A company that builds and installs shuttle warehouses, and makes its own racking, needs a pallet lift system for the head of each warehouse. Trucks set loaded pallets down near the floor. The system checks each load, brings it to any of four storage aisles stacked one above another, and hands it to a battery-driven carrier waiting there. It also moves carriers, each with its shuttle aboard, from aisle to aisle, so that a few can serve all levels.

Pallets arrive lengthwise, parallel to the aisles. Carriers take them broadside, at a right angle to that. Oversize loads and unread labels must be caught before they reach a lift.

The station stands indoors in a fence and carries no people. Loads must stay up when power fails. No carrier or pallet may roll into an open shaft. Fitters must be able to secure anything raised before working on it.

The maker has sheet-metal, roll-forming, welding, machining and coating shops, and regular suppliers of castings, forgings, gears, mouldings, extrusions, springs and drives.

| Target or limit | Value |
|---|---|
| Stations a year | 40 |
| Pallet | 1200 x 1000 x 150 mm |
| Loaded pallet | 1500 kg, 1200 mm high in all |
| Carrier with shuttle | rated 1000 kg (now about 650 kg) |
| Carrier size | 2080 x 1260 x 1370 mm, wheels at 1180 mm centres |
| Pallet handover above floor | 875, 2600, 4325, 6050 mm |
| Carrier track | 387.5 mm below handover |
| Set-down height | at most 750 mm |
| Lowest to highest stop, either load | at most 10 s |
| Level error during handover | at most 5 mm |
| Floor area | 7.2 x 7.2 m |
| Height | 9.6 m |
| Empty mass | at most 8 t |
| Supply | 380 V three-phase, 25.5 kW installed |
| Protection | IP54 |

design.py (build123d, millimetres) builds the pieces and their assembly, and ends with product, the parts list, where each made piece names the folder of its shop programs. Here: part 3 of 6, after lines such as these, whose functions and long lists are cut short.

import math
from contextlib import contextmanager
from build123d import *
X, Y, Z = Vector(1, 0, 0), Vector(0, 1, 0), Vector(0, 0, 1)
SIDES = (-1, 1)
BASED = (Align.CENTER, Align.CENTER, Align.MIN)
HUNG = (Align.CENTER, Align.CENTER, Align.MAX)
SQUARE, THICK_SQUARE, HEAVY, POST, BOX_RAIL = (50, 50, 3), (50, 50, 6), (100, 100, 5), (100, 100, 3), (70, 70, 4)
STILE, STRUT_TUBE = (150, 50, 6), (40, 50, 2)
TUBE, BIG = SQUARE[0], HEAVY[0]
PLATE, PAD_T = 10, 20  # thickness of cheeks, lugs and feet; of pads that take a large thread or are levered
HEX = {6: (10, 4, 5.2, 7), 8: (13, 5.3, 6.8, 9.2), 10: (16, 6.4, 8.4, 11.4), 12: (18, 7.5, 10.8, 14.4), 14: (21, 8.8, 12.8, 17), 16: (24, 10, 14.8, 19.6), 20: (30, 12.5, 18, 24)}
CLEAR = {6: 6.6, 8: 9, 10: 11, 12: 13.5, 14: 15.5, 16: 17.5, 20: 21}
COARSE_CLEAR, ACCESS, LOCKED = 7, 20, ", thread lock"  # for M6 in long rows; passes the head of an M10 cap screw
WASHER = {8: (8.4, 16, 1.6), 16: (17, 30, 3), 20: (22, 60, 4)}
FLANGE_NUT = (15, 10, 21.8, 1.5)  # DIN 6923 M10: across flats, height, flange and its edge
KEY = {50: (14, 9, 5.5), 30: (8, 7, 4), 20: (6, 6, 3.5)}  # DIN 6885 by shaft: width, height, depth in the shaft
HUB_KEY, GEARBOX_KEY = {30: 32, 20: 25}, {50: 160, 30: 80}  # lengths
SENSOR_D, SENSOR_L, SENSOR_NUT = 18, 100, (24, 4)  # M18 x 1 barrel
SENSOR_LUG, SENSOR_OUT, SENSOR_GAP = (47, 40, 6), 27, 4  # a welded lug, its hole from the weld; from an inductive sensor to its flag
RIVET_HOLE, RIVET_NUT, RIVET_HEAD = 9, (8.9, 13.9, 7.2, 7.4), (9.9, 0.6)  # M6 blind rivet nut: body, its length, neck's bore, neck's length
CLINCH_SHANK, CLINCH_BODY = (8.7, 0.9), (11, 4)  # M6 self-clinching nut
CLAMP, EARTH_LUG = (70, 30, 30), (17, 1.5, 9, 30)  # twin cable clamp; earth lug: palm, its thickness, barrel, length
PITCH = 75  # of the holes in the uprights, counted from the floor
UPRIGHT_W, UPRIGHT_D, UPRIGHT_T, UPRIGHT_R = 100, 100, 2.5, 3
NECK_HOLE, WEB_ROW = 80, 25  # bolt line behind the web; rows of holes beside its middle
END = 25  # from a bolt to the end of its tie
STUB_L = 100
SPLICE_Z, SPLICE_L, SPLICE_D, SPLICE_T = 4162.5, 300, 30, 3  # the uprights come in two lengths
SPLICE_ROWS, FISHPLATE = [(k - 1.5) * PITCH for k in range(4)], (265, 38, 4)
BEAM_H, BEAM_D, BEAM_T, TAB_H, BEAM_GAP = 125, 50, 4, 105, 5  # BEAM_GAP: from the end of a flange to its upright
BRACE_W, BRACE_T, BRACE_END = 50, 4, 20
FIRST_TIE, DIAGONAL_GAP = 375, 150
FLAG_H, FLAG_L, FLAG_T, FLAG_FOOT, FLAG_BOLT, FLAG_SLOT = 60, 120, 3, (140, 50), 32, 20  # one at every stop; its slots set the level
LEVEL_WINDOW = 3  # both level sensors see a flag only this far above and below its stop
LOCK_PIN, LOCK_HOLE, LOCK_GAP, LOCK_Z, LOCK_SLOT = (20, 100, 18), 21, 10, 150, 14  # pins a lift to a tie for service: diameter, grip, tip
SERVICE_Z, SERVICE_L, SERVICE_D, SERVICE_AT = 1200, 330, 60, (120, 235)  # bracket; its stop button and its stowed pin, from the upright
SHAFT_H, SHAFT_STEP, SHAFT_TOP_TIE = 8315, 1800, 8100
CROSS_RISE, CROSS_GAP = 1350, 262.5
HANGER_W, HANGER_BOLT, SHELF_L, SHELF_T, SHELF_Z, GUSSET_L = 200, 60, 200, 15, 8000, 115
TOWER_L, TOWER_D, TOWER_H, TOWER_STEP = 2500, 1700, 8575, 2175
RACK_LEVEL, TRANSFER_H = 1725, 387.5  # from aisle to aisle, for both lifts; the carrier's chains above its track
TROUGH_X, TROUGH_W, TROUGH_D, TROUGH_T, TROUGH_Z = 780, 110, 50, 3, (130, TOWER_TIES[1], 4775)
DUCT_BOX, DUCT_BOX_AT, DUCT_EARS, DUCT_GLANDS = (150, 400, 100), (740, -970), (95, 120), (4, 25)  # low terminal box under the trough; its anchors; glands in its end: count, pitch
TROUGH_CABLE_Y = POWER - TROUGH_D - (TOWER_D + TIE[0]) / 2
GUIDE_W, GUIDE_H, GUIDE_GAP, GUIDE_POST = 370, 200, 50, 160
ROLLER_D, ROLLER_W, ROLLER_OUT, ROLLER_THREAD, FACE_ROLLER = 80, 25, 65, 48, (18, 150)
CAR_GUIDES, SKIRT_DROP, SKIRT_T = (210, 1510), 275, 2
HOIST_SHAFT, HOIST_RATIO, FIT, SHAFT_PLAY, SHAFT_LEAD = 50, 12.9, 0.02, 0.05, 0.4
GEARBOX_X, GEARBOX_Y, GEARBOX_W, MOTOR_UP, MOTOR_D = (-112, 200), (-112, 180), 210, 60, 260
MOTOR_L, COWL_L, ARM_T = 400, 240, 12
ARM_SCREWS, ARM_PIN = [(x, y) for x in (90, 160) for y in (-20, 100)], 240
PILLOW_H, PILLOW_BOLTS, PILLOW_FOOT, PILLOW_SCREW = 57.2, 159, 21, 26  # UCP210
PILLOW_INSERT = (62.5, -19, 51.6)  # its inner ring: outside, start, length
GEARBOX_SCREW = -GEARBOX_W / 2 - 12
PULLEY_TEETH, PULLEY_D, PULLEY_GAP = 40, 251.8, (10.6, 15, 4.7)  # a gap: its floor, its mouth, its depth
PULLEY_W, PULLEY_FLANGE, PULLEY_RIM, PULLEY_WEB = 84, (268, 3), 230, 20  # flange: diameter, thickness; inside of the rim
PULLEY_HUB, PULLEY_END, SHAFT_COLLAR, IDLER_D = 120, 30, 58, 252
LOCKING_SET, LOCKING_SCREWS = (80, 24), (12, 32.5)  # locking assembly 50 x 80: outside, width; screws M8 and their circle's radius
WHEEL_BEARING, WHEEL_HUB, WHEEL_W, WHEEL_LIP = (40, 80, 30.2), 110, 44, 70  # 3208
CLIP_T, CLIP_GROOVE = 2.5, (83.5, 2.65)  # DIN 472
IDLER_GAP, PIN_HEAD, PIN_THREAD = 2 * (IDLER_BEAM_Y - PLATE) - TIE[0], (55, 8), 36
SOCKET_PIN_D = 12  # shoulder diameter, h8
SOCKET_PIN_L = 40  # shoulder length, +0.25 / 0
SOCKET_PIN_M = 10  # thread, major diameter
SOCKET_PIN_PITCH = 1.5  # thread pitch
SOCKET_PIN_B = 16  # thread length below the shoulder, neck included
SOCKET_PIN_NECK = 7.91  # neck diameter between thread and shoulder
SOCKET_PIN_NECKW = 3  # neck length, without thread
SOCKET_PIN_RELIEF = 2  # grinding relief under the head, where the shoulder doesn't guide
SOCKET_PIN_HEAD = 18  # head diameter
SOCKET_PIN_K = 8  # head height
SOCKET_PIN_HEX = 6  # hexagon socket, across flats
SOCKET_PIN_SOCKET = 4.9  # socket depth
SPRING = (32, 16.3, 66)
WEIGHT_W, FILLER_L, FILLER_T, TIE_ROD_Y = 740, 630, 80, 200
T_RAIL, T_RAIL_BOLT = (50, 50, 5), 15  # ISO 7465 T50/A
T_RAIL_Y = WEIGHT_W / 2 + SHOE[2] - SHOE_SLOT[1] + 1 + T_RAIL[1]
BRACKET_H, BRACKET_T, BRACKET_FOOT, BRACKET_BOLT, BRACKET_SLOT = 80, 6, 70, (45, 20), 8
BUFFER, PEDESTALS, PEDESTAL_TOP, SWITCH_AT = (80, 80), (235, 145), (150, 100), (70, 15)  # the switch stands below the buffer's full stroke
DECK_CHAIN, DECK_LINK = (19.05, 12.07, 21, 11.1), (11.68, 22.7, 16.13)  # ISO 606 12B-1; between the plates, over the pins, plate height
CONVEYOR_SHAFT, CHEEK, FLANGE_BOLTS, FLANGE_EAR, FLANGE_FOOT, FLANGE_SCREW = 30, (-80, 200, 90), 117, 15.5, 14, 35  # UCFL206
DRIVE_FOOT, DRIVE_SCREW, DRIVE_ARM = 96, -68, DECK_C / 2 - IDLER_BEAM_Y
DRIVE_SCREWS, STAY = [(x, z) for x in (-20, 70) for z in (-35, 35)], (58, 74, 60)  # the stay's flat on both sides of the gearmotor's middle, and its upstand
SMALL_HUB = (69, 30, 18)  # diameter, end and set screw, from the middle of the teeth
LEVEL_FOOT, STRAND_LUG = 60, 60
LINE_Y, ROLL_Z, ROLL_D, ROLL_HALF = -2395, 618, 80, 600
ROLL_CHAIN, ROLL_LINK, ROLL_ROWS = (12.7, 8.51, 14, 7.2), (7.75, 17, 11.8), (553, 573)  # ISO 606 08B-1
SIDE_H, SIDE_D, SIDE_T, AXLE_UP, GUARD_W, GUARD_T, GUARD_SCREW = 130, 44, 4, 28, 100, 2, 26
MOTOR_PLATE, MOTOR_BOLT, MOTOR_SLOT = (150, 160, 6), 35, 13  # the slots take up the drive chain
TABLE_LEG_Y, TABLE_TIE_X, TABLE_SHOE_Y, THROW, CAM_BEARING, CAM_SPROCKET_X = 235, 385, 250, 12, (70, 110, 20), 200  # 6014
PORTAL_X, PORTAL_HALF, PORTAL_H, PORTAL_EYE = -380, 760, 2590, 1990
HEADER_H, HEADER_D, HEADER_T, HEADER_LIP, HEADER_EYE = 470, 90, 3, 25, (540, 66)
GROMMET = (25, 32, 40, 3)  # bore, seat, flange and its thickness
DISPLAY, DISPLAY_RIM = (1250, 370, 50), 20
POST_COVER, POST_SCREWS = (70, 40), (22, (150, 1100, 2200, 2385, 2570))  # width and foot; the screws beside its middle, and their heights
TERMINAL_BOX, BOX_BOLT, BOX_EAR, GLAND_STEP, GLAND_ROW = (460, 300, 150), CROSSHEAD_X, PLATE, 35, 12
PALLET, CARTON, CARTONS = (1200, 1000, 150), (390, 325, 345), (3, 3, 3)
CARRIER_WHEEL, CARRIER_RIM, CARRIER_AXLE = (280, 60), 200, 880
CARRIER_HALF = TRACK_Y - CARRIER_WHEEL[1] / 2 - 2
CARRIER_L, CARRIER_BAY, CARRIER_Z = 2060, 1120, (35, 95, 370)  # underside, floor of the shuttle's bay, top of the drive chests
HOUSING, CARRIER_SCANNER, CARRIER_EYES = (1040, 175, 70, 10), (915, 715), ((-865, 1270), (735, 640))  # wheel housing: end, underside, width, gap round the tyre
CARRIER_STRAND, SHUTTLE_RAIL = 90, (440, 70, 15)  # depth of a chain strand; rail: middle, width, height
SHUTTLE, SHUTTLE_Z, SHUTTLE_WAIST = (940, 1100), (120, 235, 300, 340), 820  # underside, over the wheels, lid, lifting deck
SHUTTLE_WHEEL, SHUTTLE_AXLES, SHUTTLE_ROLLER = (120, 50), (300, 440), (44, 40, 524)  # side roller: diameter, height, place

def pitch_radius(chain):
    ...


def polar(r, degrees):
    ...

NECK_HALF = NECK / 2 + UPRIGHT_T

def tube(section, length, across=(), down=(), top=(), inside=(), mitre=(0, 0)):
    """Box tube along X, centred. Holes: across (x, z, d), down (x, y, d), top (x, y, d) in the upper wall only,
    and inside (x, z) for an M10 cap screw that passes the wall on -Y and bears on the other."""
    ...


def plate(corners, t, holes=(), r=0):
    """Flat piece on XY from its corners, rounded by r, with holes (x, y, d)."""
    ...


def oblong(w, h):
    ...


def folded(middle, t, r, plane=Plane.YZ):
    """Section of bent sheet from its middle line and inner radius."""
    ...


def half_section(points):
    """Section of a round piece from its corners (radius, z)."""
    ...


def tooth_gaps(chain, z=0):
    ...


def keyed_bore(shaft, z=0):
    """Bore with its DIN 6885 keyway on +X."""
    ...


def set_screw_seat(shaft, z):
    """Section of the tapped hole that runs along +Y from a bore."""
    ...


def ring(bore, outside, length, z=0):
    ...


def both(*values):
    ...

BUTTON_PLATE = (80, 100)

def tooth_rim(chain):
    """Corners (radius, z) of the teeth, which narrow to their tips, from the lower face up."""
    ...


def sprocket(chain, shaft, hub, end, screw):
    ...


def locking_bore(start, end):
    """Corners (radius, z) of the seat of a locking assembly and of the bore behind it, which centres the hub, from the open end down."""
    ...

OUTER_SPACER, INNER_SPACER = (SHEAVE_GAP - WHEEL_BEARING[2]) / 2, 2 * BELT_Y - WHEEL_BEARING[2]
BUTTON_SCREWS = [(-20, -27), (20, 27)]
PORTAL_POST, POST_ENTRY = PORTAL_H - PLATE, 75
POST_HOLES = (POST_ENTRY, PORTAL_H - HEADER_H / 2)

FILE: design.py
HEADER_L = 2 * PORTAL_HALF - BIG
DISPLAY_SCREWS = [(x, z) for x in both((DISPLAY[0] + DISPLAY_RIM) / 2) for z in both((DISPLAY[1] + DISPLAY_RIM) / 2)]
COVER_SCREWS = [(x, z) for x in (0, *both(HEADER_L / 2 - 60)) for z in both(HEADER_H / 2 - HEADER_LIP + 9)]


def make_portal_post():  # cables enter at its foot and leave into the header; they are drawn in through the holes behind its cover
    at_height = lambda z: z - PLATE - PORTAL_POST / 2
    through = [(at_height(PORTAL_EYE), 0, SENSOR_D)] + [(at_height(z), 0, GROMMET[1]) for z in POST_HOLES]
    return tube(POST, PORTAL_POST, down=through, top=[(at_height(z), POST_SCREWS[0], RIVET_HOLE) for z in POST_SCREWS[1]])


def make_post_cover():  # x runs up from the floor
    w, foot = POST_COVER
    return plate([(foot, -w / 2), (PORTAL_H, -w / 2), (PORTAL_H, w / 2), (foot, w / 2)], SKIRT_T, [(z, POST_SCREWS[0], COARSE_CLEAR) for z in POST_SCREWS[1]], 3)


def make_post_cap():
    return plate(oblong(BIG, BIG), PAD_T, [(0, 0, 20)], 6)


def make_header():
    t, h, d = HEADER_T, (HEADER_H - HEADER_T) / 2, HEADER_D - HEADER_T / 2
    lip = HEADER_H / 2 - HEADER_LIP
    with BuildPart() as header:
        extrude(folded([(d, -lip), (d, -h), (t / 2, -h), (t / 2, h), (d, h), (d, lip)], t, t), amount=HEADER_L / 2, both=True)
        with BuildSketch(Plane.XZ):
            RectangleRounded(DISPLAY[0] + 2, DISPLAY[1] + 2, 2)
            with Locations(*DISPLAY_SCREWS):
                SlotCenterToCenter(3, COARSE_CLEAR)
        extrude(amount=-t, mode=Mode.SUBTRACT)
        with Locations(*[Location((x, HEADER_D - t, z), (90, 0, 0)) for x, z in COVER_SCREWS]):
            Hole(CLINCH_SHANK[0] / 2, t)
        with Locations(*[(x, HEADER_EYE[1], t - HEADER_H / 2) for x in both(HEADER_EYE[0])]):
            Hole(SENSOR_D / 2, t)
    return header.part


def make_header_cover():
    return plate(oblong(HEADER_L - 10, HEADER_H), SKIRT_T, [(x, z, CLEAR[6]) for x, z in COVER_SCREWS], 5)


# ---------------------------------------------------------------- Bought parts

def make_bolt(d, length):
    with BuildPart() as bolt:
        with BuildSketch():
            RegularPolygon(HEX[d][0] / 2, 6, major_radius=False)
        extrude(amount=HEX[d][1])
        Cylinder(d / 2, length, align=HUNG)
    return bolt.part


def make_nut(d, locking=True):
    flats, _, plain, tall = HEX[d]
    with BuildPart() as nut:
        with BuildSketch():
            RegularPolygon(flats / 2, 6, major_radius=False)
        extrude(amount=plain)
        if locking:
            Cylinder(0.43 * flats, tall, align=BASED)
        Hole(d / 2)
    return nut.part


def make_flange_nut():  # its teeth bite, so that it needs no spanner inside an upright; they aren't drawn
    flats, h, flange, edge = FLANGE_NUT
    with BuildPart() as nut:
        with BuildSketch():
            RegularPolygon(flats / 2, 6, major_radius=False)
        extrude(amount=h)
        Cylinder(flange / 2, edge, align=BASED)
        Hole(5)
    return nut.part


def make_sensor_nut():
    with BuildPart() as nut:
        with BuildSketch():
            RegularPolygon(SENSOR_NUT[0] / 2, 6, major_radius=False)
        extrude(amount=SENSOR_NUT[1])
        Hole(SENSOR_D / 2)
    return nut.part


def make_rivet_nut():  # drawn before it is set
    (body, length, neck, neck_l), (head, t) = RIVET_NUT, RIVET_HEAD
    with BuildPart() as nut:
        revolve(half_section([(3, -length), (body / 2, -length), (body / 2, 0), (head / 2, 0), (head / 2, t), (neck / 2, t), (neck / 2, -neck_l), (3, -neck_l)]), Axis.Z)
    return nut.part


def make_clinch_nut():
    with BuildPart() as nut:
        add(ring(6, *CLINCH_BODY))
        add(ring(6, *CLINCH_SHANK, -CLINCH_SHANK[1]))
    return nut.part


def make_washer(d):
    return ring(*WASHER[d])


def make_cap_screw(d, length):
    with BuildPart() as screw:
        Cylinder({6: 5, 8: 6.5, 10: 8}[d], d, align=BASED)
        Cylinder(d / 2, length, align=HUNG)
        with BuildSketch(Plane.XY.offset(d)):
            RegularPolygon({6: 2.5, 8: 3, 10: 4}[d], 6, major_radius=False)
        extrude(amount=-0.55 * d, mode=Mode.SUBTRACT)
    return screw.part


def make_socket_pin_screw():
    down = (Align.CENTER, Align.CENTER, Align.MAX)
    with BuildPart() as screw:
        with Locations((0, 0, SOCKET_PIN_L + SOCKET_PIN_K)):
            Cylinder(SOCKET_PIN_HEAD / 2, SOCKET_PIN_K, align=down)
        chamfer(screw.edges().group_by(Axis.Z)[-1], 0.04 * SOCKET_PIN_HEAD)
        with BuildSketch(Plane.XY.offset(SOCKET_PIN_L + SOCKET_PIN_K)):
            RegularPolygon(SOCKET_PIN_HEX / 2, 6, major_radius=False)
        extrude(amount=-SOCKET_PIN_SOCKET, mode=Mode.SUBTRACT)
        with Locations((0, 0, SOCKET_PIN_L)):
            Cylinder(0.47 * SOCKET_PIN_D, SOCKET_PIN_RELIEF, align=down)
        with Locations((0, 0, SOCKET_PIN_L - SOCKET_PIN_RELIEF)):
            Cylinder(SOCKET_PIN_D / 2, SOCKET_PIN_L - SOCKET_PIN_RELIEF, align=down)  # the ground shoulder
        chamfer(screw.edges().group_by(Axis.Z)[0], 0.03 * SOCKET_PIN_D)
        Cylinder(SOCKET_PIN_NECK / 2, SOCKET_PIN_NECKW, align=down)
        with Locations((0, 0, -SOCKET_PIN_NECKW)):
            Cylinder(SOCKET_PIN_M / 2, SOCKET_PIN_B - SOCKET_PIN_NECKW, align=down)  # the thread, at its major diameter
        chamfer(screw.edges().group_by(Axis.Z)[0], 0.6 * SOCKET_PIN_PITCH)
    return screw.part


def make_button_screw(length):  # M6
    with BuildPart() as screw:
        revolve(half_section([(0, -length), (3, -length), (3, 0), (5.25, 0), (5.25, 0.5), (4.4, 1.8), (2.4, 3.3), (0, 3.3)]), Axis.Z)
        with BuildSketch(Plane.XY.offset(3.3)):
            RegularPolygon(2, 6, major_radius=False)
        extrude(amount=-2, mode=Mode.SUBTRACT)
    return screw.part


def make_countersunk_screw(length):  # M6
    with BuildPart() as screw:
        revolve(half_section([(0, -length), (3, -length), (3, -3.72), (6.72, 0), (0, 0)]), Axis.Z)
        with BuildSketch():
            RegularPolygon(2, 6, major_radius=False)
        extrude(amount=-2.2, mode=Mode.SUBTRACT)
    return screw.part


def make_set_screw(d, length):
    with BuildPart() as screw:
        Cylinder(d / 2, length, align=HUNG)
        with BuildSketch():
            RegularPolygon(d / 4, 6, major_radius=False)
        extrude(amount=-0.39 * length, mode=Mode.SUBTRACT)
    return screw.part


def make_rod(d, length):
    with BuildPart() as rod:
        Cylinder(d / 2, length, align=HUNG)
    return rod.part


def rod_length(fillers):
    return fillers[0] * FILLER_T + STILE[1] + 50


def make_key(shaft, length):
    w, h, _ = KEY[shaft]
    with BuildPart() as key:
        with BuildSketch():
            SlotOverall(length, w)
        extrude(amount=h)
    return key.part


def make_locking_assembly():  # drawn tight, its slit rings, cones and screws as one
    (outside, w), (count, r) = LOCKING_SET, LOCKING_SCREWS
    with BuildPart() as unit:
        add(ring(HOIST_SHAFT - SHAFT_PLAY, outside, w, -w))
        with PolarLocations(r, count):
            Cylinder(6.5, 8, align=BASED)
        with BuildSketch(Plane.XY.offset(8)):
            with PolarLocations(r, count):
                RegularPolygon(3, 6, major_radius=False)
        extrude(amount=-4, mode=Mode.SUBTRACT)
    return unit.part


def make_lock_pin():  # its balls, handle and button as one
    d, grip, tip = LOCK_PIN
    with BuildPart() as pin:
        Cylinder(d / 2, grip + tip, align=HUNG)
        chamfer(pin.edges().sort_by(Axis.Z)[0], 3)
        Cylinder(14, 4, align=BASED)
        with BuildSketch(Plane.XY.offset(4)):
            SlotOverall(60, 26)
        extrude(amount=22)
        Cylinder(7, 32, align=BASED)
    return pin.part


def make_bearing_ring(size, outer):
    bore, outside, w = size
    part = bore + 0.32 * (outside - bore)
    return ring(part + 0.1, outside, w) if outer else ring(bore, part, w)


def make_cam_bearing():  # its outer ring rolls under the table; both rings as one
    return ring(*CAM_BEARING)


def make_circlip():
    with BuildPart() as clip:
        add(ring(WHEEL_BEARING[1] - 9, CLIP_GROOVE[0], CLIP_T))
        with Locations((WHEEL_BEARING[1] / 2, 0, 0)):
            Box(20, 18, CLIP_T, align=BASED, mode=Mode.SUBTRACT)
    return clip.part


def make_pillow_block():  # the shaft along Z, the foot toward -Y
    with BuildPart() as block:
        with BuildSketch(Plane.XZ.offset(PILLOW_H)):
            RectangleRounded(206, 60, 18)
            with Locations(*[(x, 0) for x in both(PILLOW_BOLTS / 2)]):
                SlotOverall(25, 20, mode=Mode.SUBTRACT)
        extrude(amount=-PILLOW_FOOT)
        with BuildSketch():
            Circle(56.8)
            Polygon((-62, -PILLOW_H), (62, -PILLOW_H), (56.8, 0), (-56.8, 0), align=None)
        extrude(amount=19, both=True)
        with Locations((0, 0, -19), (0, 0, 19)):
            Cylinder(45, 14, mode=Mode.SUBTRACT)
        Cylinder(31.3, 60, mode=Mode.SUBTRACT)
        with Locations(Location((*polar(56, 50), 0), (-90, 40, 0))):
            Cylinder(3, 9, align=BASED)  # grease nipple
    return block.part


def insert_ring(shaft, outside, start, length, screw):
    with BuildPart() as insert:
        add(ring(shaft, outside, length, start))
        extrude(set_screw_seat(shaft, screw), amount=outside, mode=Mode.SUBTRACT)
    return insert.part


def make_pillow_block_insert():
    return insert_ring(HOIST_SHAFT, *PILLOW_INSERT, PILLOW_SCREW)


def make_flange_bearing():
    with BuildPart() as unit:
        with BuildSketch():
            Circle(40)
            with Locations(*[(x, 0) for x in both(FLANGE_BOLTS / 2)]):
                Circle(FLANGE_EAR)
            make_hull()
            with Locations(*[(x, 0) for x in both(FLANGE_BOLTS / 2)]):
                Circle(8, mode=Mode.SUBTRACT)
        extrude(amount=FLANGE_FOOT)
        Cylinder(37, 31, align=BASED)
        Hole(19.9)
    return unit.part


def make_flange_bearing_insert():
    return insert_ring(CONVEYOR_SHAFT, 39.7, 2.1, 38.1, FLANGE_SCREW)


def make_guide_roller_stud():  # eccentric, to set the play
    with BuildPart() as stud:
        Cylinder(10, ROLLER_THREAD, align=HUNG)
        Cylinder(18, ROLLER_OUT - ROLLER_W / 2 - 0.5, align=BASED)
        Cylinder(10, ROLLER_OUT + ROLLER_W / 2, align=BASED)
    return stud.part


def make_guide_roller():
    return ring(20.1, ROLLER_D, ROLLER_W, ROLLER_OUT - ROLLER_W / 2)


ALONG_MOTOR = Plane((GEARBOX_X[1], MOTOR_UP, 0), x_dir=Y, z_dir=X)  # on the gearbox's motor flange


def make_gearbox():  # the hollow shaft along Z, the motor toward +X
    (x0, x1), (y0, y1), w = GEARBOX_X, GEARBOX_Y, GEARBOX_W / 2
    with BuildPart() as box:
        with BuildSketch() as outline:
            Polygon((x0, y0), (x1, y0), (x1, y1), (x0 + 90, y1), (x0, y1 - 90), align=None)
            fillet(outline.vertices(), 20)
        extrude(amount=w, both=True)
        with BuildSketch():
            add(outline.sketch)
            offset(amount=-12)
        extrude(amount=w - 25, both=True, mode=Mode.SUBTRACT)
        for side in SIDES:
            with BuildSketch(Plane.XY.offset(side * w)):  # pockets between the ribs
                with Locations((20, 125), (125, 40), (125, -70)):
                    RectangleRounded(70, 44, 10)
            extrude(amount=8, both=True, mode=Mode.SUBTRACT)
        Cylinder(35.05, 2 * w, mode=Mode.SUBTRACT)
        with Locations(ALONG_MOTOR):
            Hole(20.1, 12)
        with Locations(*[(x, y, w) for x, y in ARM_SCREWS]):
            Hole(6, 22)
        with Locations(Location((120, y1, 0), (-90, 0, 0))):
            Cylinder(11, 16, align=BASED)  # breather
    return box.part


def make_gearbox_output():  # hollow shaft with the bevel wheel, teeth not drawn
    with BuildPart() as output:
        with Locations((0, 0, GEARBOX_W / 2)):
            Cylinder(35, GEARBOX_W + 24, align=HUNG)
        with Locations((0, 0, 30)):
            Cylinder(95, 35, align=BASED)
        extrude(keyed_bore(HOIST_SHAFT), amount=GEARBOX_W, both=True, mode=Mode.SUBTRACT)
        extrude(set_screw_seat(HOIST_SHAFT, GEARBOX_SCREW), amount=35, mode=Mode.SUBTRACT)
    return output.part


def make_gearbox_input():  # from here on along Z, from the motor flange
    with BuildPart() as shaft:
        Cylinder(20, 110, align=HUNG)
        with Locations((0, 0, -110)):
            Cylinder(29, 50, align=HUNG)
    return shaft.part


MOTOR_BOX = (150, 130, 65, 130)  # terminal box: length, width, height, place along the motor


def make_motor_stator():
    r = MOTOR_D / 2
    with BuildPart() as stator:
        Cylinder(r - 20, MOTOR_L, align=BASED)
        with BuildSketch(Plane.XY.offset(30)):
            with PolarLocations(r - 12, 28):
                Rectangle(24, 5)
        extrude(amount=MOTOR_L - 50)
        Cylinder(r - 12, 18, align=BASED)
        with Locations((r - 25, 0, MOTOR_BOX[3])):
            Box(MOTOR_BOX[2] + 25, MOTOR_BOX[1], MOTOR_BOX[0], align=(Align.MIN, Align.CENTER, Align.CENTER))
        with Locations((0, 0, MOTOR_L / 2)):
            Cylinder(68, MOTOR_L - 50, mode=Mode.SUBTRACT)
        Hole(20.1)
    return stator.part


def make_motor_rotor():
    with BuildPart() as rotor:
        Cylinder(20, MOTOR_L + COWL_L - 70, align=BASED)
        with Locations((0, 0, MOTOR_L / 2)):
            Cylinder(67.5, 240)
        with Locations((0, 0, MOTOR_L + 1)):
            Cylinder(82, 14, align=BASED)  # brake disc
        with BuildSketch(Plane.XY.offset(MOTOR_L + 110)):  # fan
            with PolarLocations(60, 8):
                Rectangle(90, 4)
        extrude(amount=40)
    return rotor.part


def make_motor_brake():
    with BuildPart() as brake:
        add(ring(44, 190, 90, MOTOR_L))
        with Locations((0, 0, MOTOR_L)):
            Cylinder(84, 15.4, align=BASED, mode=Mode.SUBTRACT)
    return brake.part


def make_motor_cowl():
    with BuildPart() as cowl:
        with Locations((0, 0, MOTOR_L - 18)):
            Cylinder(MOTOR_D / 2, COWL_L + 18, align=BASED)
        fillet(cowl.edges().sort_by(Axis.Z)[-1], 25)
        with Locations((0, 0, MOTOR_L - 18)):
            Cylinder(MOTOR_D / 2 - 20, COWL_L + 16, align=BASED, mode=Mode.SUBTRACT)
        with BuildSketch(Plane.XY.offset(MOTOR_L + COWL_L)):  # air inlet
            with PolarLocations(70, 20):
                SlotOverall(50, 8)
            Circle(6)
        extrude(amount=-2, mode=Mode.SUBTRACT)
    return cowl.part


def make_motor_encoder():
    with BuildPart() as encoder:
        with Locations((0, 0, MOTOR_L + COWL_L - 2)):
            Cylinder(30, 67.5, align=HUNG)
            Cylinder(5.9, 14, align=BASED)  # its plug
    return encoder.part


def small_motor(length):
    """Finned motor with brake, cowl and terminal box, along Z from its flange; the box is on +Y."""
    with BuildPart() as motor:
        Cylinder(60, length, align=BASED)
        with BuildSketch(Plane.XY.offset(10)):
            with PolarLocations(64, 20):
                Rectangle(14, 3)
        extrude(amount=length - 140)
        with Locations((0, 0, length)):
            Cylinder(72, 130, align=HUNG)
        fillet(motor.edges().sort_by(Axis.Z)[-1], 15)
        with Locations((0, 55, 80)):
            Box(90, 60, 90, align=(Align.CENTER, Align.MIN, Align.CENTER))
    return motor.part


def make_conveyor_gearmotor():  # the hollow shaft along Z, the motor toward +X
    with BuildPart() as unit:
        with BuildSketch():
            with Locations((15, (62 - DRIVE_FOOT) / 2)):
                RectangleRounded(160, 62 + DRIVE_FOOT, 14)
        extrude(amount=60, both=True)
        with Locations(Plane((95, -10, 0), x_dir=Y, z_dir=X)):
            add(small_motor(335))
        Cylinder(22.55, 120, mode=Mode.SUBTRACT)
        with Locations(*[Location((x, -DRIVE_FOOT, z), (90, 0, 0)) for x, z in DRIVE_SCREWS]):
            Hole(4, 18)
    return unit.part


def make_conveyor_gearmotor_output():
    with BuildPart() as output:
        with Locations((0, 0, 60)):
            Cylinder(22.5, 136, align=HUNG)
        extrude(keyed_bore(CONVEYOR_SHAFT), amount=80, both=True, mode=Mode.SUBTRACT)
        extrude(set_screw_seat(CONVEYOR_SHAFT, DRIVE_SCREW), amount=23, mode=Mode.SUBTRACT)
    return output.part


def make_roller_gearmotor():  # its flange on z = 0, the shaft toward -Z
    with BuildPart() as unit:
        with BuildSketch():
            RectangleRounded(130, 130, 30)
        extrude(amount=110)
        Cylinder(25, 4, align=HUNG)
        with Locations((0, 0, 110)):
            add(small_motor(290))
        Cylinder(10.05, 80, mode=Mode.SUBTRACT)
        with Locations(*[Location((x, y, 0), (180, 0, 0)) for x in both(MOTOR_BOLT) for y in both(MOTOR_BOLT)]):
            Hole(4, 18)
    return unit.part


def make_roller_gearmotor_shaft():  # with its key
    w, h, sunk = KEY[20]
    with BuildPart() as shaft:
        with Locations((0, 0, 39)):
            Cylinder(10, 94, align=HUNG)
        with Locations((10 - sunk + h / 2, 0, -37)):
            Box(h, w, HUB_KEY[20])
    return shaft.part


def make_drive_pulley():
    (flange, t), (floor, mouth, deep), r = PULLEY_FLANGE, PULLEY_GAP, PULLEY_D / 2
    side = [(PULLEY_HUB / 2, PULLEY_END), (PULLEY_HUB / 2, PULLEY_WEB / 2), (PULLEY_RIM / 2, PULLEY_WEB / 2), (PULLEY_RIM / 2, PULLEY_W / 2),
            (flange / 2, PULLEY_W / 2), (flange / 2, PULLEY_W / 2 - t), (r, PULLEY_W / 2 - t)]
    with BuildPart() as pulley:
        revolve(half_section([*locking_bore(-PULLEY_END, PULLEY_END), *[(x, -z) for x, z in side], *side[::-1]]), Axis.Z)
        with BuildSketch():
            with PolarLocations(r, PULLEY_TEETH):
                Polygon((-deep, -floor / 2), (0, -mouth / 2), (0, mouth / 2), (-deep, floor / 2), align=None)
        extrude(amount=PULLEY_W / 2 - t, both=True, mode=Mode.SUBTRACT)
    return pulley.part


def make_chain_sprocket():
    return sprocket(DECK_CHAIN, CONVEYOR_SHAFT, *SMALL_HUB)


MOTOR_HUB = (42, 24, 14)


def make_motor_sprocket():
    return sprocket(ROLL_CHAIN, 20, *MOTOR_HUB)


def make_chain(chain, link, centres):
    """Closed loop round two like sprockets, at the origin and on +X; the side plates as two bands."""
    (p, roller, teeth, _), (inside, width, h), r = chain, link, pitch_radius(chain)
    first = teeth / 4 % 1
    pins = [((first + k) * p, y) for k in range(math.ceil(centres / p - first - 0.01)) for y in both(r)]
    pins += [(x0 + way * x, y) for x0, way in ((0, 1), (centres, -1)) for x, y in (polar(r, k * 360 / teeth) for k in range(teeth)) if x < 0]
    with BuildPart() as loop:
        for side in SIDES:
            with BuildSketch(Plane.XY.offset(side * (inside + width) / 4)):
                with Locations((centres / 2, 0)):
                    SlotCenterToCenter(centres, 2 * r + h)
                    SlotCenterToCenter(centres, 2 * r - h, mode=Mode.SUBTRACT)
            extrude(amount=(width - inside) / 4, both=True)
        with Locations(*pins):
            Cylinder(0.47 * roller, (inside + width) / 2)
    return loop.part


def make_roller_axle():
    with BuildPart() as axle:
        Cylinder(10, 2 * ROLL_HALF)
        with Locations((0, 0, ROLL_HALF), Location((0, 0, -ROLL_HALF), (180, 0, 0))):
            Hole(5, 25)
    return axle.part


def make_conveyor_roller():
    end, tube_end, half = ROLL_HALF - 5, ROLL_ROWS[0] - 16, ROLL_CHAIN[3] / 2
    teeth = [(r, row + z) for row in ROLL_ROWS for r, z in [(20, -half), *tooth_rim(ROLL_CHAIN), (20, half)]]
    with BuildPart() as roller:
        revolve(half_section([(10.05, -end), (ROLL_D / 2, -end), (ROLL_D / 2, tube_end), (20, tube_end), *teeth, (20, end - 8), (10.05, end - 8),
                              (10.05, tube_end - 20), (ROLL_D / 2 - 3, tube_end - 20), (ROLL_D / 2 - 3, 20 - end), (10.05, 20 - end)]), Axis.Z)
        for row in ROLL_ROWS:
            extrude(tooth_gaps(ROLL_CHAIN, row), amount=half, both=True, mode=Mode.SUBTRACT)
    return roller.part

def make_levelling_foot():
    with BuildPart() as foot:
        revolve(half_section([(0, 0), (40, 0), (40, 6), (14, 20), (8, 20), (8, LEVEL_FOOT + 40), (0, LEVEL_FOOT + 40)]), Axis.Z)
        with Locations((30, 0, 20)):
            Hole(CLEAR[8] / 2)  # for its floor anchor
    return foot.part


def make_sensor():  # it looks along +Z
    return make_rod(SENSOR_D, SENSOR_L)


def make_grommet():
    bore, seat, flange, t = GROMMET
    with BuildPart() as grommet:
        revolve(half_section([(bore / 2, -2 * t), (seat / 2, -2 * t), (seat / 2, 0), (flange / 2, 0), (flange / 2, t), (bore / 2, t)]), Axis.Z)
    return grommet.part


def make_cable_clamp(cables):  # both halves as one
    with BuildPart() as clamp:
        Box(*CLAMP, align=BASED)
        Hole(CLEAR[10] / 2)
        for x, d in zip(both(GLAND_STEP / 2), cables):
            with Locations(Location((x, 0, CLAMP[2] / 2), (90, 0, 0))):
                Hole(d / 2)
    return clamp.part


def make_earth_lug():  # its lead leaves along +X
    palm, t, barrel, length = EARTH_LUG
    with BuildPart() as lug:
        with BuildSketch():
            Circle(palm / 2)
            Rectangle(length, barrel / 2, align=(Align.MIN, Align.CENTER))
            Circle(CLEAR[10] / 2, mode=Mode.SUBTRACT)
        extrude(amount=t)
        with Locations(Location((length, 0, (barrel + t) / 2), (0, 90, 0))):
            Cylinder(barrel / 2, length / 2, align=HUNG)
    return lug.part


def earth_stud(side):
    """End of the stud on each end of a terminal box."""
    return Vector(side * (TERMINAL_BOX[0] / 2 + 20), 100, 30)


def gland(k):
    """Mouth of a terminal box's cable gland, counted along the first row and then the second."""
    return Vector((k % GLAND_ROW - 5.5) * GLAND_STEP, TERMINAL_BOX[1] / 2 + 25, TERMINAL_BOX[2] / 2 + k // GLAND_ROW * GLAND_STEP)


def make_terminal_box(rows):
    length, width, h = TERMINAL_BOX
    with BuildPart() as box:
        with BuildSketch():
            RectangleRounded(length, width, 8)
        extrude(amount=h)
        with Locations((0, 0, h - 20)):  # seam of the lid
            Box(length + 2, width + 2, 2, mode=Mode.SUBTRACT)
            Box(length - 4, width - 4, 2)
        with BuildSketch():
            RectangleRounded(2 * BOX_BOLT + 50, 60, 8)
            with Locations(*[(x, 0) for x in both(BOX_BOLT)]):
                Circle(CLEAR[12] / 2, mode=Mode.SUBTRACT)
        extrude(amount=BOX_EAR)
        with Locations(*[Location(gland(k), (90, 0, 0)) for k in range(rows * GLAND_ROW)]):
            Cylinder(15, 25, align=BASED)
        with Locations(*[Location(earth_stud(side), (0, 90 * side, 0)) for side in SIDES]):
            Cylinder(4, 20, align=HUNG)
        with Locations((0, -width / 2, h / 2)):  # keyed connector to the control cabinet
            Box(120, 30, 45, align=(Align.CENTER, Align.MAX, Align.CENTER))
    return box.part


def duct_ports():
    """Mouths of the low box with their ways out: glands for the trough's cables, for the floor's leads and for the zone sensor, and the earth stud."""
    (w, length, h), (x, y), (count, step) = DUCT_BOX, DUCT_BOX_AT, DUCT_GLANDS
    top = [(Vector(TROUGH_X + dx - x, TROUGH_CABLE_Y - y, h + END), Z) for dx in both(GLAND_STEP / 2)]
    end = [(Vector((k - (count - 1) / 2) * step, length / 2 + END, END), Y) for k in range(count)]
    return top, end, (Vector(w / 2 + END, -TOWER_D / 2 - y, h / 2), X), (Vector(w / 2 + END, -BIG, PITCH), X)


def make_duct_box():
    (w, length, h), (top, end, side, stud) = DUCT_BOX, duct_ports()
    with BuildPart() as box:
        with BuildSketch(Plane.YZ):
            RectangleRounded(length, h, 6, align=(Align.CENTER, Align.MIN))
        extrude(amount=w / 2, both=True)
        with Locations((15 - w / 2, 0, h / 2)):  # seam of the lid
            Box(2, length + 2, h + 2, mode=Mode.SUBTRACT)
            Box(2, length - 6, h - 6)
        with BuildSketch():
            with Locations(*[(0, y) for y in both(DUCT_EARS[1])]):
                RectangleRounded(2 * DUCT_EARS[0] + 36, 36, 8)
            with GridLocations(2 * DUCT_EARS[0], 2 * DUCT_EARS[1], 2, 2):
                Circle(CLEAR[8] / 2, mode=Mode.SUBTRACT)
        extrude(amount=SIDE_T)
        for ports, d in ((top, 30), ([*end, side], 18), ([stud], 8)):
            with Locations(*[facing(*port) for port in ports]):
                Cylinder(d / 2, END, align=HUNG)
        with Locations((0, -length / 2, h / 2)):  # keyed connector to the control cabinet
            Box(120, 30, 45, align=(Align.CENTER, Align.MAX, Align.CENTER))
    return box.part


def make_display():
    w, h, deep = DISPLAY
    with BuildPart() as display:
        Box(w + 2 * DISPLAY_RIM, h + 2 * DISPLAY_RIM, deep, align=HUNG)
        Box(w, h, HEADER_T, align=BASED)
        with Locations(*DISPLAY_SCREWS):
            Hole(3, 14)
    return display.part


def make_reader():
    with BuildPart() as reader:
        with BuildSketch():
            RectangleRounded(130, 130, 20)
        extrude(amount=55)
        chamfer(reader.edges().group_by(Axis.Z)[-1], 4)
        with BuildSketch():
            RectangleRounded(118, 118, 14)
        extrude(amount=140)
        chamfer(reader.edges().group_by(Axis.Z)[-1], 10)
        with Locations((-59, 0, 95)):
            Box(8, 80, 50, mode=Mode.SUBTRACT)  # window
        Cylinder(10, 20, align=HUNG)
    return reader.part


def make_stop_button_box():
    with BuildPart() as box:
        with BuildSketch():
            RectangleRounded(68, 68, 6)
        extrude(amount=53)
        with Locations(*[Location((x, y, 0), (180, 0, 0)) for x, y in BUTTON_SCREWS]):
            Hole(3, 12)
    return box.part


def make_stop_button():
    with BuildPart() as button:
        revolve(half_section([(0, 53), (14.5, 53), (14.5, 73), (20, 73), (20, 86), (14, 92), (0, 92)]), Axis.Z)
    return button.part


# ---------------------------------------------------------------- Loads

def make_pallet():
    length, width, h = PALLET
    with BuildPart() as pallet:
        with BuildSketch():
            RectangleRounded(length, width, 25)
        extrude(amount=h)
        for plane, span in ((Plane.XZ, length), (Plane.YZ, width)):
            with BuildSketch(plane):
                with Locations(*[(x, h / 2 - 5) for x in both(span / 4 - 20)]):
                    RectangleRounded(span / 2 - 220, h - 60, 15)
            extrude(amount=length, both=True, mode=Mode.SUBTRACT)
    return pallet.part


def make_carton_stack():
    with BuildPart() as stack:
        with Locations(*[(0, 0, k * CARTON[2]) for k in range(CARTONS[2])]):
            with GridLocations(*CARTON[:2], *CARTONS[:2]):
                Box(CARTON[0] - 10, CARTON[1] - 10, CARTON[2] - 8, align=BASED)
        Box(*[size * count - 40 for size, count in zip(CARTON, CARTONS)], align=BASED)
    return stack.part


def make_carrier():  # its chassis: two drive chests and the shuttle's bay between them; z = 0 is the track
    under, floor, top = CARRIER_Z
    with BuildPart() as chassis:
        with BuildSketch(Plane.XY.offset(under)):
            RectangleRounded(CARRIER_L, 2 * CARRIER_HALF, 15)
        extrude(amount=top - under)
        with Locations((0, 0, floor)):
            Box(CARRIER_BAY, 2 * CARRIER_HALF, top, align=BASED, mode=Mode.SUBTRACT)
    return chassis.part


def make_carrier_cabinet(corners):
    outside = max((x for x, _ in corners), key=abs)
    with BuildPart() as cabinet:
        with BuildSketch(Plane.XZ) as outline:
            Polygon(*corners, align=None)
            fillet(outline.vertices().sort_by(Axis.Y)[2:], 25)
        extrude(amount=CARRIER_HALF, both=True)
        with BuildSketch(Plane.YZ.offset(outside)):  # seams of its two doors
            with Locations(*[(y, 2 * CARRIER_Z[2]) for y in both(CARRIER_HALF / 2)]):
                RectangleRounded(500, 660, 12)
                RectangleRounded(492, 652, 8, mode=Mode.SUBTRACT)
        extrude(amount=3, both=True, mode=Mode.SUBTRACT)
    return cabinet.part


def make_wheel_housing():  # about the middle of its width
    end, under, w, gap = HOUSING
    with BuildPart() as housing:
        with BuildSketch(Plane.XZ):
            with Locations((CARRIER_BAY / 2, under)):
                RectangleRounded(end - CARRIER_BAY / 2, CARRIER_Z[2] - under, 12, align=Align.MIN)
            with Locations((CARRIER_AXLE, CARRIER_WHEEL[0] / 2)):
                Circle(CARRIER_WHEEL[0] / 2 + gap, mode=Mode.SUBTRACT)
        extrude(amount=w / 2, both=True)
    return housing.part


def make_carrier_strand():  # takes the pallet from the deck; it stands on three legs, its chain isn't drawn
    with BuildPart() as strand:
        with BuildSketch(Plane.YZ):
            with Locations((0, TRANSFER_H - CARRIER_STRAND / 2)):
                SlotOverall(2 * CARRIER_HALF, CARRIER_STRAND)
            with Locations(*[(y, CARRIER_Z[1]) for y in (0, *both(CARRIER_HALF - CARRIER_STRAND))]):
                Rectangle(TUBE, TRANSFER_H - CARRIER_Z[1] - CARRIER_STRAND / 2, align=(Align.CENTER, Align.MIN))
        extrude(amount=TUBE / 2, both=True)
    return strand.part


def make_shuttle_rail():  # its upstand, on +X, guides the shuttle's side rollers
    _, w, h = SHUTTLE_RAIL
    with BuildPart() as rail:
        Box(w, 2 * CARRIER_HALF, h, align=BASED)
        with Locations((w / 2, 0, 0)):
            Box(5, 2 * CARRIER_HALF, SHUTTLE_WHEEL[0], align=(Align.MAX, Align.CENTER, Align.MIN))
    return rail.part


def make_device(w, h, deep, lenses=()):
    """Scanner, sensor or panel on a vehicle's face; lenses: (x, diameter)."""
    with BuildPart() as device:
        with BuildSketch():
            RectangleRounded(w, h, 10)
        extrude(amount=deep)
        for x, d in lenses:
            with Locations((x, 0, deep)):
                Hole(d / 2, 3)
    return device.part


def make_carrier_wheel():
    r = CARRIER_RIM / 2
    with BuildPart() as wheel:
        revolve(half_section([(0, 0), (r, 0), (r, 62), (r - 15, 62), (r - 20, 50), (0, 50)]), Axis.Z)
    return wheel.part


def make_carrier_tyre():
    return ring(CARRIER_RIM, *CARRIER_WHEEL, 2)


def make_round_cap(d, h, z=0):
    with BuildPart() as cap:
        with Locations((0, 0, z)):
            Cylinder(d / 2, h, align=BASED)
        fillet(cap.edges().sort_by(Axis.Z)[-1], 5)
    return cap.part


def make_shuttle():  # it runs along Y; z = 0 is the carrier's track
    (w, length), (under, waist, lid, _) = SHUTTLE, SHUTTLE_Z
    with BuildPart() as body:
        with BuildSketch(Plane.XY.offset(under)):
            RectangleRounded(SHUTTLE_WAIST, length, 15)
        extrude(amount=waist - under)
        with BuildSketch(Plane.XY.offset(waist)):
            RectangleRounded(w, length, 30)
        extrude(amount=lid - waist)
        chamfer(body.edges().group_by(Axis.Z)[-1], 10)
    return body.part


def make_shuttle_deck():  # lifts the pallet on four rams
    (w, length), (*_, lid, top) = SHUTTLE, SHUTTLE_Z
    with BuildPart() as deck:
        with BuildSketch(Plane.XY.offset(top)):
            RectangleRounded(w - 40, length - 20, 20)
        extrude(amount=-END)
        with BuildSketch(Plane.XY.offset(lid)):
            with GridLocations(w - 300, length - 300, 2, 2):
                Circle(40)
        extrude(amount=top - lid)
    return deck.part


# ---------------------------------------------------------------- Where each copy goes, and when

PLACES, BODIES, JOINS, JOINTS, COUPLES, FOLLOWERS, STOPS, DRIVES, TOOLS, SPRINGS, CABLES, MOUNTED = {}, {"frame": []}, [], [], [], [], [], [], [], [], [], []
STEPS, GROUPS = [[]], []


def at(x=0, y=0, z=0, along=X, up=Z):
    return Plane((x, y, z), x_dir=along, z_dir=up).location


def facing(point, up):
    return Plane(point, z_dir=up).location


def slanted(x0, z0, x1, z1, y=0):
    """Place of a mitred strut from its foot to its head."""
    return at((x0 + x1) / 2, y, (z0 + z1) / 2, Vector(x1 - x0, 0, z1 - z0), Y if x1 > x0 else -Y)


def join(kind, copies, others):
    JOINS.extend([a, b, kind] for a in copies for b in others)


class Site:
    """A frame of reference on one body; places and ways are given in it."""

    def __init__(self, body, origin=Location()):
        self.body, self.origin = body, origin
        BODIES.setdefault(body, [])

    def moved(self, where):
        return Site(self.body, self.origin * where)

    def point(self, *p):
        return [round(v, 3) for v in (self.origin * Pos(*p)).position]

    def way(self, v):
        return [round(c, 5) for c in (self.origin * Pos(v)).position - self.origin.position]

    def joint(self, name, kind="hinge", **more):
        """A new body that turns about this site's Z, or slides along it."""
        JOINTS.append({"name": name, "type": kind, "on": self.body, "moves": name, "at": self.point(0, 0, 0), "axis": self.way(Z), **more})
        return Site(name, self.origin)

    def place(self, piece, where=Location()):
        PLACES.setdefault(piece, []).append(self.origin * where)
        BODIES[self.body].append(f"{piece}-{len(PLACES[piece])}")
        return BODIES[self.body][-1]

    def put(self, copies, way=Z, travel=150):
        STEPS[-1].append({"put": copies, "from": self.way(way), "travel": travel})
        return copies

    def fit(self, piece, wheres=(Location(),), way=Z, travel=150, weld=()):
        copies = self.put([self.place(piece, where) for where in wheres], way, travel)
        join("weld", copies, weld)
        return copies

    def bring(self, copies, *moves):
        """Puts copies by several moves, given from their place outward."""
        STEPS[-1].append({"put": copies, "path": [self.way(move) for move in moves]})
        return copies

    def screw(self, piece, points, out, travel, onward=None):
        copies = [self.place(piece, facing(p, out)) for p in points]
        return self.bring(copies, out * travel, onward) if onward else self.put(copies, out, travel)

    def bolt(self, d, length, heads, out, grip=None, room=8, onward=None, nut="Lock"):
        """Bolts whose heads bear on these points and look out; through a grip they get lock nuts, else thread lock."""
        self.screw(f"Bolt M{d}x{length}" + LOCKED * (not grip), heads, out, length + room, onward)
        if grip:
            self.screw(f"{nut} nut M{d}", [Vector(p) - out * grip for p in heads], -out, length - grip + room, onward)

    @contextmanager
    def aside(self, name, way=Z, travel=150, first=None):
        """What is fitted within is built aside, and then put as one."""
        GROUPS.append(name)
        label = f"{name} {GROUPS.count(name)}"
        STEPS.append([])
        yield
        steps = STEPS.pop()
        STEPS[-1].append({"group": label, "steps": steps})
        if first:
            self.bring(["@" + label], first, way * travel)
        else:
            self.put(["@" + label], way, travel)


def foot(site, piece, where):
    """Foot plate with a post welded on. Its two M12 anchors belong to the floor slab and are left out"""
    with site.aside("foot"):
        base = site.fit("Foot plate")
        post = site.fit(piece, [where], weld=base)
    MOUNTED.extend(base)
    return post


def neck_bolts(site, points, length=70, pack=0):
    half = NECK_HALF + pack
    site.bolt(10, length, [(x, -half, z) for x, z in points], -Y, 2 * half, 50)


def web_bolts(site, length, heads, grip, out=-Y, onward=None):
    """Bolts into the hollow of an upright: their nuts are started by hand and hold themselves."""
    site.bolt(10, length, heads, out, grip + UPRIGHT_T, onward=onward, nut="Flange")


def splice_bolts(site, places, rows=SPLICE_ROWS[1:3]):
    """The inner rows get theirs last, wherever no beam has taken the holes."""
    web_bolts(site, 20, [(x, 0, SPLICE_Z + z) for x in places for z in rows], SPLICE_T)


def lengths(kind, levels):
    """Name, foot and head of the two lengths of a long member."""
    return [("Lower " + kind, *levels[:2]), ("Upper " + kind, *levels[1:])]


def spliced_upright(site, upper, spacers):
    """Site: on the floor under the web, Y into the section; spacers: the bolts of the splice that no diagonal packs."""
    with site.aside("upright", -Y):
        site.fit("Upright", [Pos(0, 0, PLATE)])
        site.fit("Upright splice", [at(0, UPRIGHT_T, SPLICE_Z, Z, -X)], travel=SPLICE_L)
        for side in SIDES:
            if side > 0:
                site.fit(upper, [at(0, 0, SHAFT_H, -X, -Z) if upper == "Upright" else Pos(0, 0, SPLICE_Z)], travel=SPLICE_L)
            splice_bolts(site, both(WEB_ROW), [side * SPLICE_ROWS[-1]])
        site.fit("Neck spacer", [facing((-TUBE / 2, NECK_HOLE, z), X) for z in spacers], Y, 40)


def rack_frame(site, post, depth, ties, brace, step, rising, more=None, up=Z):
    """Two uprights along X with the ties and diagonals between their necks; up turns the ties over."""
    necks = (NECK_HOLE, depth - NECK_HOLE)
    ends = [list(zip(necks[::1 if k % 2 != rising else -1], (z + DIAGONAL_GAP, z + step - DIAGONAL_GAP))) for k, z in enumerate(range(FIRST_TIE, SHAFT_TOP_TIE - step, step))]
    nodes, splice = [p for pair in ends for p in pair], [SPLICE_Z + z for z in SPLICE_ROWS]
    spacers = [[z for z in splice if (x, z) not in nodes] for x in necks]
    for x, way in ((0, 1), (depth, -1)):
        foot(site.moved(at(x + way * UPRIGHT_D / 2, along=way * Y)), "Post stub", at(0, UPRIGHT_D / 2 - NECK_HOLE, PLATE + STUB_L / 2, Z, Y))
    with site.aside("rack frame"):
        spliced_upright(site.moved(at(along=-Y)), post, spacers[0])
        bolts = more(site.moved(Pos(depth / 2, 0, 0)), up) if more else []
        site.fit(ties[0], [at(depth / 2, 0, z, X, up) for z in ties[1]], X)
        runs = [(Vector(b[0] - a[0], 0, b[1] - a[1]), (a[1] + b[1]) / 2) for a, b in ends]
        site.fit(brace, [at(depth / 2, 0, z, run, run.cross(Y)) for run, z in runs], X)
        spliced_upright(site.moved(at(depth, along=Y)), post, spacers[1])
        neck_bolts(site, [(x, z) for x in necks for z in (*ties[1], *bolts)] + [(x, z) for x, z in nodes if z not in splice])
        for side in SIDES:
            site.fit("Fishplate", [at(x, side * NECK_HALF, SPLICE_Z, Z, side * Y) for x in necks], side * Y, 40)
        neck_bolts(site, [(x, z) for x in necks for z in splice], 80, FISHPLATE[2])
    neck_bolts(site, [(x, PITCH) for x in necks])


def beam_bolts(site, span, levels, t=BEAM_T):
    for z in levels:
        web_bolts(site, 25, [(x, -t, z + dz) for x in (WEB_ROW, span - WEB_ROW) for dz in both(PITCH / 2)], t + SPLICE_T * (z == SPLICE_Z))


def face(site, span, beam, levels, brace=None, crosses=()):
    """Beams and crossed braces on the webs of two uprights; -Y is outside."""
    site.fit(beam, [Pos(span / 2, -BEAM_T, z) for z in levels], -Y)
    beam_bolts(site, span, levels)
    for layer, lean in enumerate(SIDES if crosses else ()):
        run = Vector(span - 2 * WEB_ROW, 0, lean * CROSS_RISE)
        middles = [Vector(span / 2, -layer * BRACE_T, z + CROSS_RISE / 2) for z in crosses]
        ends = [m + run * half for m in middles for half in both(0.5)]
        if layer:
            site.screw("Brace spacer", [p + Y * BRACE_T for p in ends], -Y, 30)
        site.fit(brace, [at(*m, run, -Y) for m in middles], -Y)
        web_bolts(site, 25, [p - Y * BRACE_T for p in ends], (layer + 1) * BRACE_T)


def weight_rails(site, bracket, reach, rail, levels, bolt, grip):
    """Both rails of a counterweight. The site lies on the face that carries the brackets, Z up, X away from it."""
    for side in SIDES:
        site.fit(bracket, [at(0, side * T_RAIL_Y, z, -side * Z, X) for z in levels], X)
        site.bolt(10, bolt, [(BRACKET_T, side * (T_RAIL_Y + BRACKET_BOLT[0]), z + dz) for z in levels for dz in both(BRACKET_BOLT[1])], X, BRACKET_T + grip, 60)
        MOUNTED.extend(site.fit(rail, [at(reach, side * T_RAIL_Y, 0, -side * X)], -side * Y))  # it stands on the floor
        site.bolt(8, 25, [(reach + dx, side * (T_RAIL_Y - T_RAIL[2]), z) for z in levels for dx in both(T_RAIL_BOLT)], -side * Y, T_RAIL[2] + BRACKET_T)


def buffer(site, tall=True, switch=True):
    """Gives the buffer, and the sites of its pedestal and of the final limit switch beside it."""
    height = PEDESTALS[0 if tall else 1]
    top = PLATE + height + SHELF_T
    with site.aside("pedestal"):
        base = site.fit("Foot plate", [Rot(0, 0, 90)])
        post = site.fit("Tall pedestal" if tall else "Short pedestal", [at(0, 0, PLATE + height / 2, Z, X)], weld=base)
        site.fit("Pedestal top", [Pos(0, 0, top - SHELF_T)], weld=post)
    MOUNTED.extend(base)
    pad = site.fit("Buffer", [Pos(0, 0, top)], travel=30)[0]
    return pad, switch and (site, sensor(site, (SWITCH_AT[0], 0, top + SWITCH_AT[1]), Z, SWITCH_AT[1], 1, "Final limit switch"))


def floor_box(site, piece="Floor terminal box", way=Z, travel=150):
    MOUNTED.extend(site.fit(piece, way=way, travel=travel))
    return site


def earth_lug(site, length, grip):
    """Site: on a bare spot round a spare hole, Z outward. Gives the site of the barrel's mouth."""
    _, t, barrel, reach = EARTH_LUG
    site.fit("Earth lug", travel=20)
    site.bolt(10, length, [(0, 0, t)], Z, t + grip, nut="Flange")
    return site.moved(Pos(reach, 0, (barrel + t) / 2))


def cable_clamp(site, piece, grip):
    """Site: on the face that carries it, Z outward, X toward its second cable."""
    site.fit(piece, travel=20)
    site.bolt(10, 100, [(0, 0, CLAMP[2])], Z, CLAMP[2] + grip)


def sleeves(site, piece, places, holder):
    return site.fit(piece, [Pos(p) for p in places], travel=BIG + 5, weld=[holder])


def weld_lugs(sites, holder, piece="Sensor lug"):
    """Sites: on the welded edge, X away from it, Z the way that the sensor looks."""
    for site in sites:
        site.fit(piece, way=X, travel=20, weld=[holder])
    return sites


def lug_sensors(sites, out, piece="Sensor"):
    return [sensor(site, (SENSOR_OUT, 0, out), Z, out, piece=piece) for site in sites]


def level_lugs(z):
    return [z + dz for dz in both(FLAG_H / 2 - LEVEL_WINDOW)]


def level_flags(site, side, levels):
    """Site: on the floor under an upright's web, Y into the section; side: the wall of its neck."""
    site.fit("Level flag", [at(side * NECK_HALF, NECK_HOLE + FLAG_BOLT, z, side * Z, side * X) for z in levels], side * X, 15)
    heads = [Vector(side * (NECK_HALF + FLAG_T), NECK_HOLE, z + dz) for z in levels for dz in both(PITCH / 2)]
    site.screw("Bolt M10x20", heads, side * X, FLAG_L + 30, Y * 200)
    site.screw("Flange nut M10", [p - side * X * (FLAG_T + UPRIGHT_T) for p in heads], -side * X, 20, Y * 200)


def lock_arm(site, piece, length, post):
    """Site: on a corner post, X up, Z toward the ties."""
    arm = site.fit(piece, [at(0, 0, length / 2, Z, X)], weld=[post])
    site.fit("Lock plate", [Pos(0, 0, length)], weld=arm)


def stop_button(site):
    site.put([site.place("Emergency stop box"), site.place("Emergency stop button")])
    site.screw("Button screw M6x10", [(x, y, -SIDE_T) for x, y in BUTTON_SCREWS], -Z, 20)
    return site


def button_plate(site, holder):
    """Site: on the welded edge, Y up. Gives the site of the stop button."""
    seat = site.moved(Pos(0, BUTTON_PLATE[1] - BUTTON_PLATE[0] / 2, SIDE_T))
    seat.fit("Button plate", [Pos(0, 0, -SIDE_T)], Y, weld=[holder])
    return seat


def service_station(site):
    """Site: on an upright's web, -Y outside. The hoist runs only while its lock pin is stowed here. Gives the sites of stop button and sensor."""
    (x, pin), nose = SERVICE_AT, SENSOR_GAP + (LOCK_PIN[0] - SERVICE_D) / 2
    with site.aside("service bracket", -Y):
        bracket = site.fit("Service bracket", [at(along=-X)])
        button = stop_button(site.moved(at(x, -SIDE_T, 0, X, -Y)))
        back = sensor(site, (pin, nose, 0), -Y, nose, piece="Pin sensor")
    web_bolts(site, 20, [(x, -SIDE_T, 0) for x in both(WEB_ROW)], SIDE_T)
    join("rests", site.fit("Lock pin", [Pos(pin, -SERVICE_D / 2, LOCK_PIN[1] / 2)]), bracket)
    return button, back


def guide_plate(site, hand, rise, posts):
    """Site: on the rail's face, Y toward the carriage."""
    base = site.fit("Guide plate", [at(0, GUIDE_GAP, 0, X, Y)], -Y, weld=posts)
    site.fit("Guide lug", [at(hand * (FACE_ROLLER[0] + ROLLER_OUT + PAD_T / 2) - rise * PAD_T / 2, 0, 0, Y, rise * X)], -Y, weld=base)


def guide_rollers(site, hand, rise):
    seats = [facing((x, GUIDE_GAP, 0), -Y) for x in both((BOX_RAIL[0] + ROLLER_D) / 2)]
    for seat in seats + [facing((hand * (FACE_ROLLER[0] + ROLLER_OUT), ROLLER_D / 2, rise * FACE_ROLLER[1]), -hand * X)]:
        stud = site.moved(seat)
        wheel = stud.moved(Pos(0, 0, ROLLER_OUT)).joint(f"guide roller {len(PLACES.get('Guide roller', ())) + 1}")
        stud.put([stud.place("Guide roller stud"), wheel.place("Guide roller", Pos(0, 0, -ROLLER_OUT))], Z, ROLLER_THREAD + 2)
        stud.screw("Lock nut M20", [(0, 0, -PLATE if seat in seats else -PAD_T)], -Z, 30 if seat not in seats else 56)


def wheels(site, piece, offsets, pin, spacer, gap, way):
    """Sheaves or idlers on one pin along Z, between two cheeks."""
    half = WHEEL_BEARING[2] / 2
    with site.aside("wheel set", way, 300):
        site.fit(spacer, [Pos(0, 0, -gap / 2)])
        for z in offsets:
            if z > offsets[0]:
                site.fit("Inner spacer", [Pos(0, 0, -INNER_SPACER / 2)])
            hub = site.moved(Pos(0, 0, z))
            spin = hub.joint(f"{piece.lower()} {len(PLACES.get(piece, ())) + 1}")
            with site.aside("wheel"):
                wheel = spin.fit(piece)
                rings = hub.put([spin.place("Wheel bearing outer ring", Pos(0, 0, -half)), hub.place("Wheel bearing inner ring", Pos(0, 0, -half))])
                spin.fit("Circlip", [Pos(0, 0, half)], travel=20)
            join("press", wheel, rings[:1])
        site.fit(spacer, [Pos(0, 0, offsets[-1] + half)])
    outside = gap / 2 + PLATE
    site.fit(pin, [Pos(0, 0, outside)], Z, 2 * outside + PIN_THREAD + 2)
    site.screw("Large washer M20", [(0, 0, -outside)], -Z, 40)
    site.screw("Lock nut M20", [(0, 0, -outside - WASHER[20][2])], -Z, 36)


def hang(site, piece, wall):
    """An anchor through the face z = 0, which it pulls toward -Z: spring and two nuts above, a nut below the wall. Gives the site of its threaded end."""
    washer, nut = WASHER[16][2], HEX[16][2]
    stack = [("Washer M16", washer), ("Anchor spring", SPRING[2]), ("Washer M16", washer)] + [("Nut M16", nut)] * 2
    end = sum(h for _, h in stack) + 8
    with site.aside("anchor", -Z, 260):
        site.fit(piece, [Pos(0, 0, end)])
        site.fit("Nut M16", [Pos(0, 0, -wall - nut)], Z, end + wall + nut + 2)
    z = 0
    for part, h in stack:
        site.fit(part, [Pos(0, 0, z)], Z, end - z + 2)
        z += h
    return site.moved(Pos(0, 0, end))
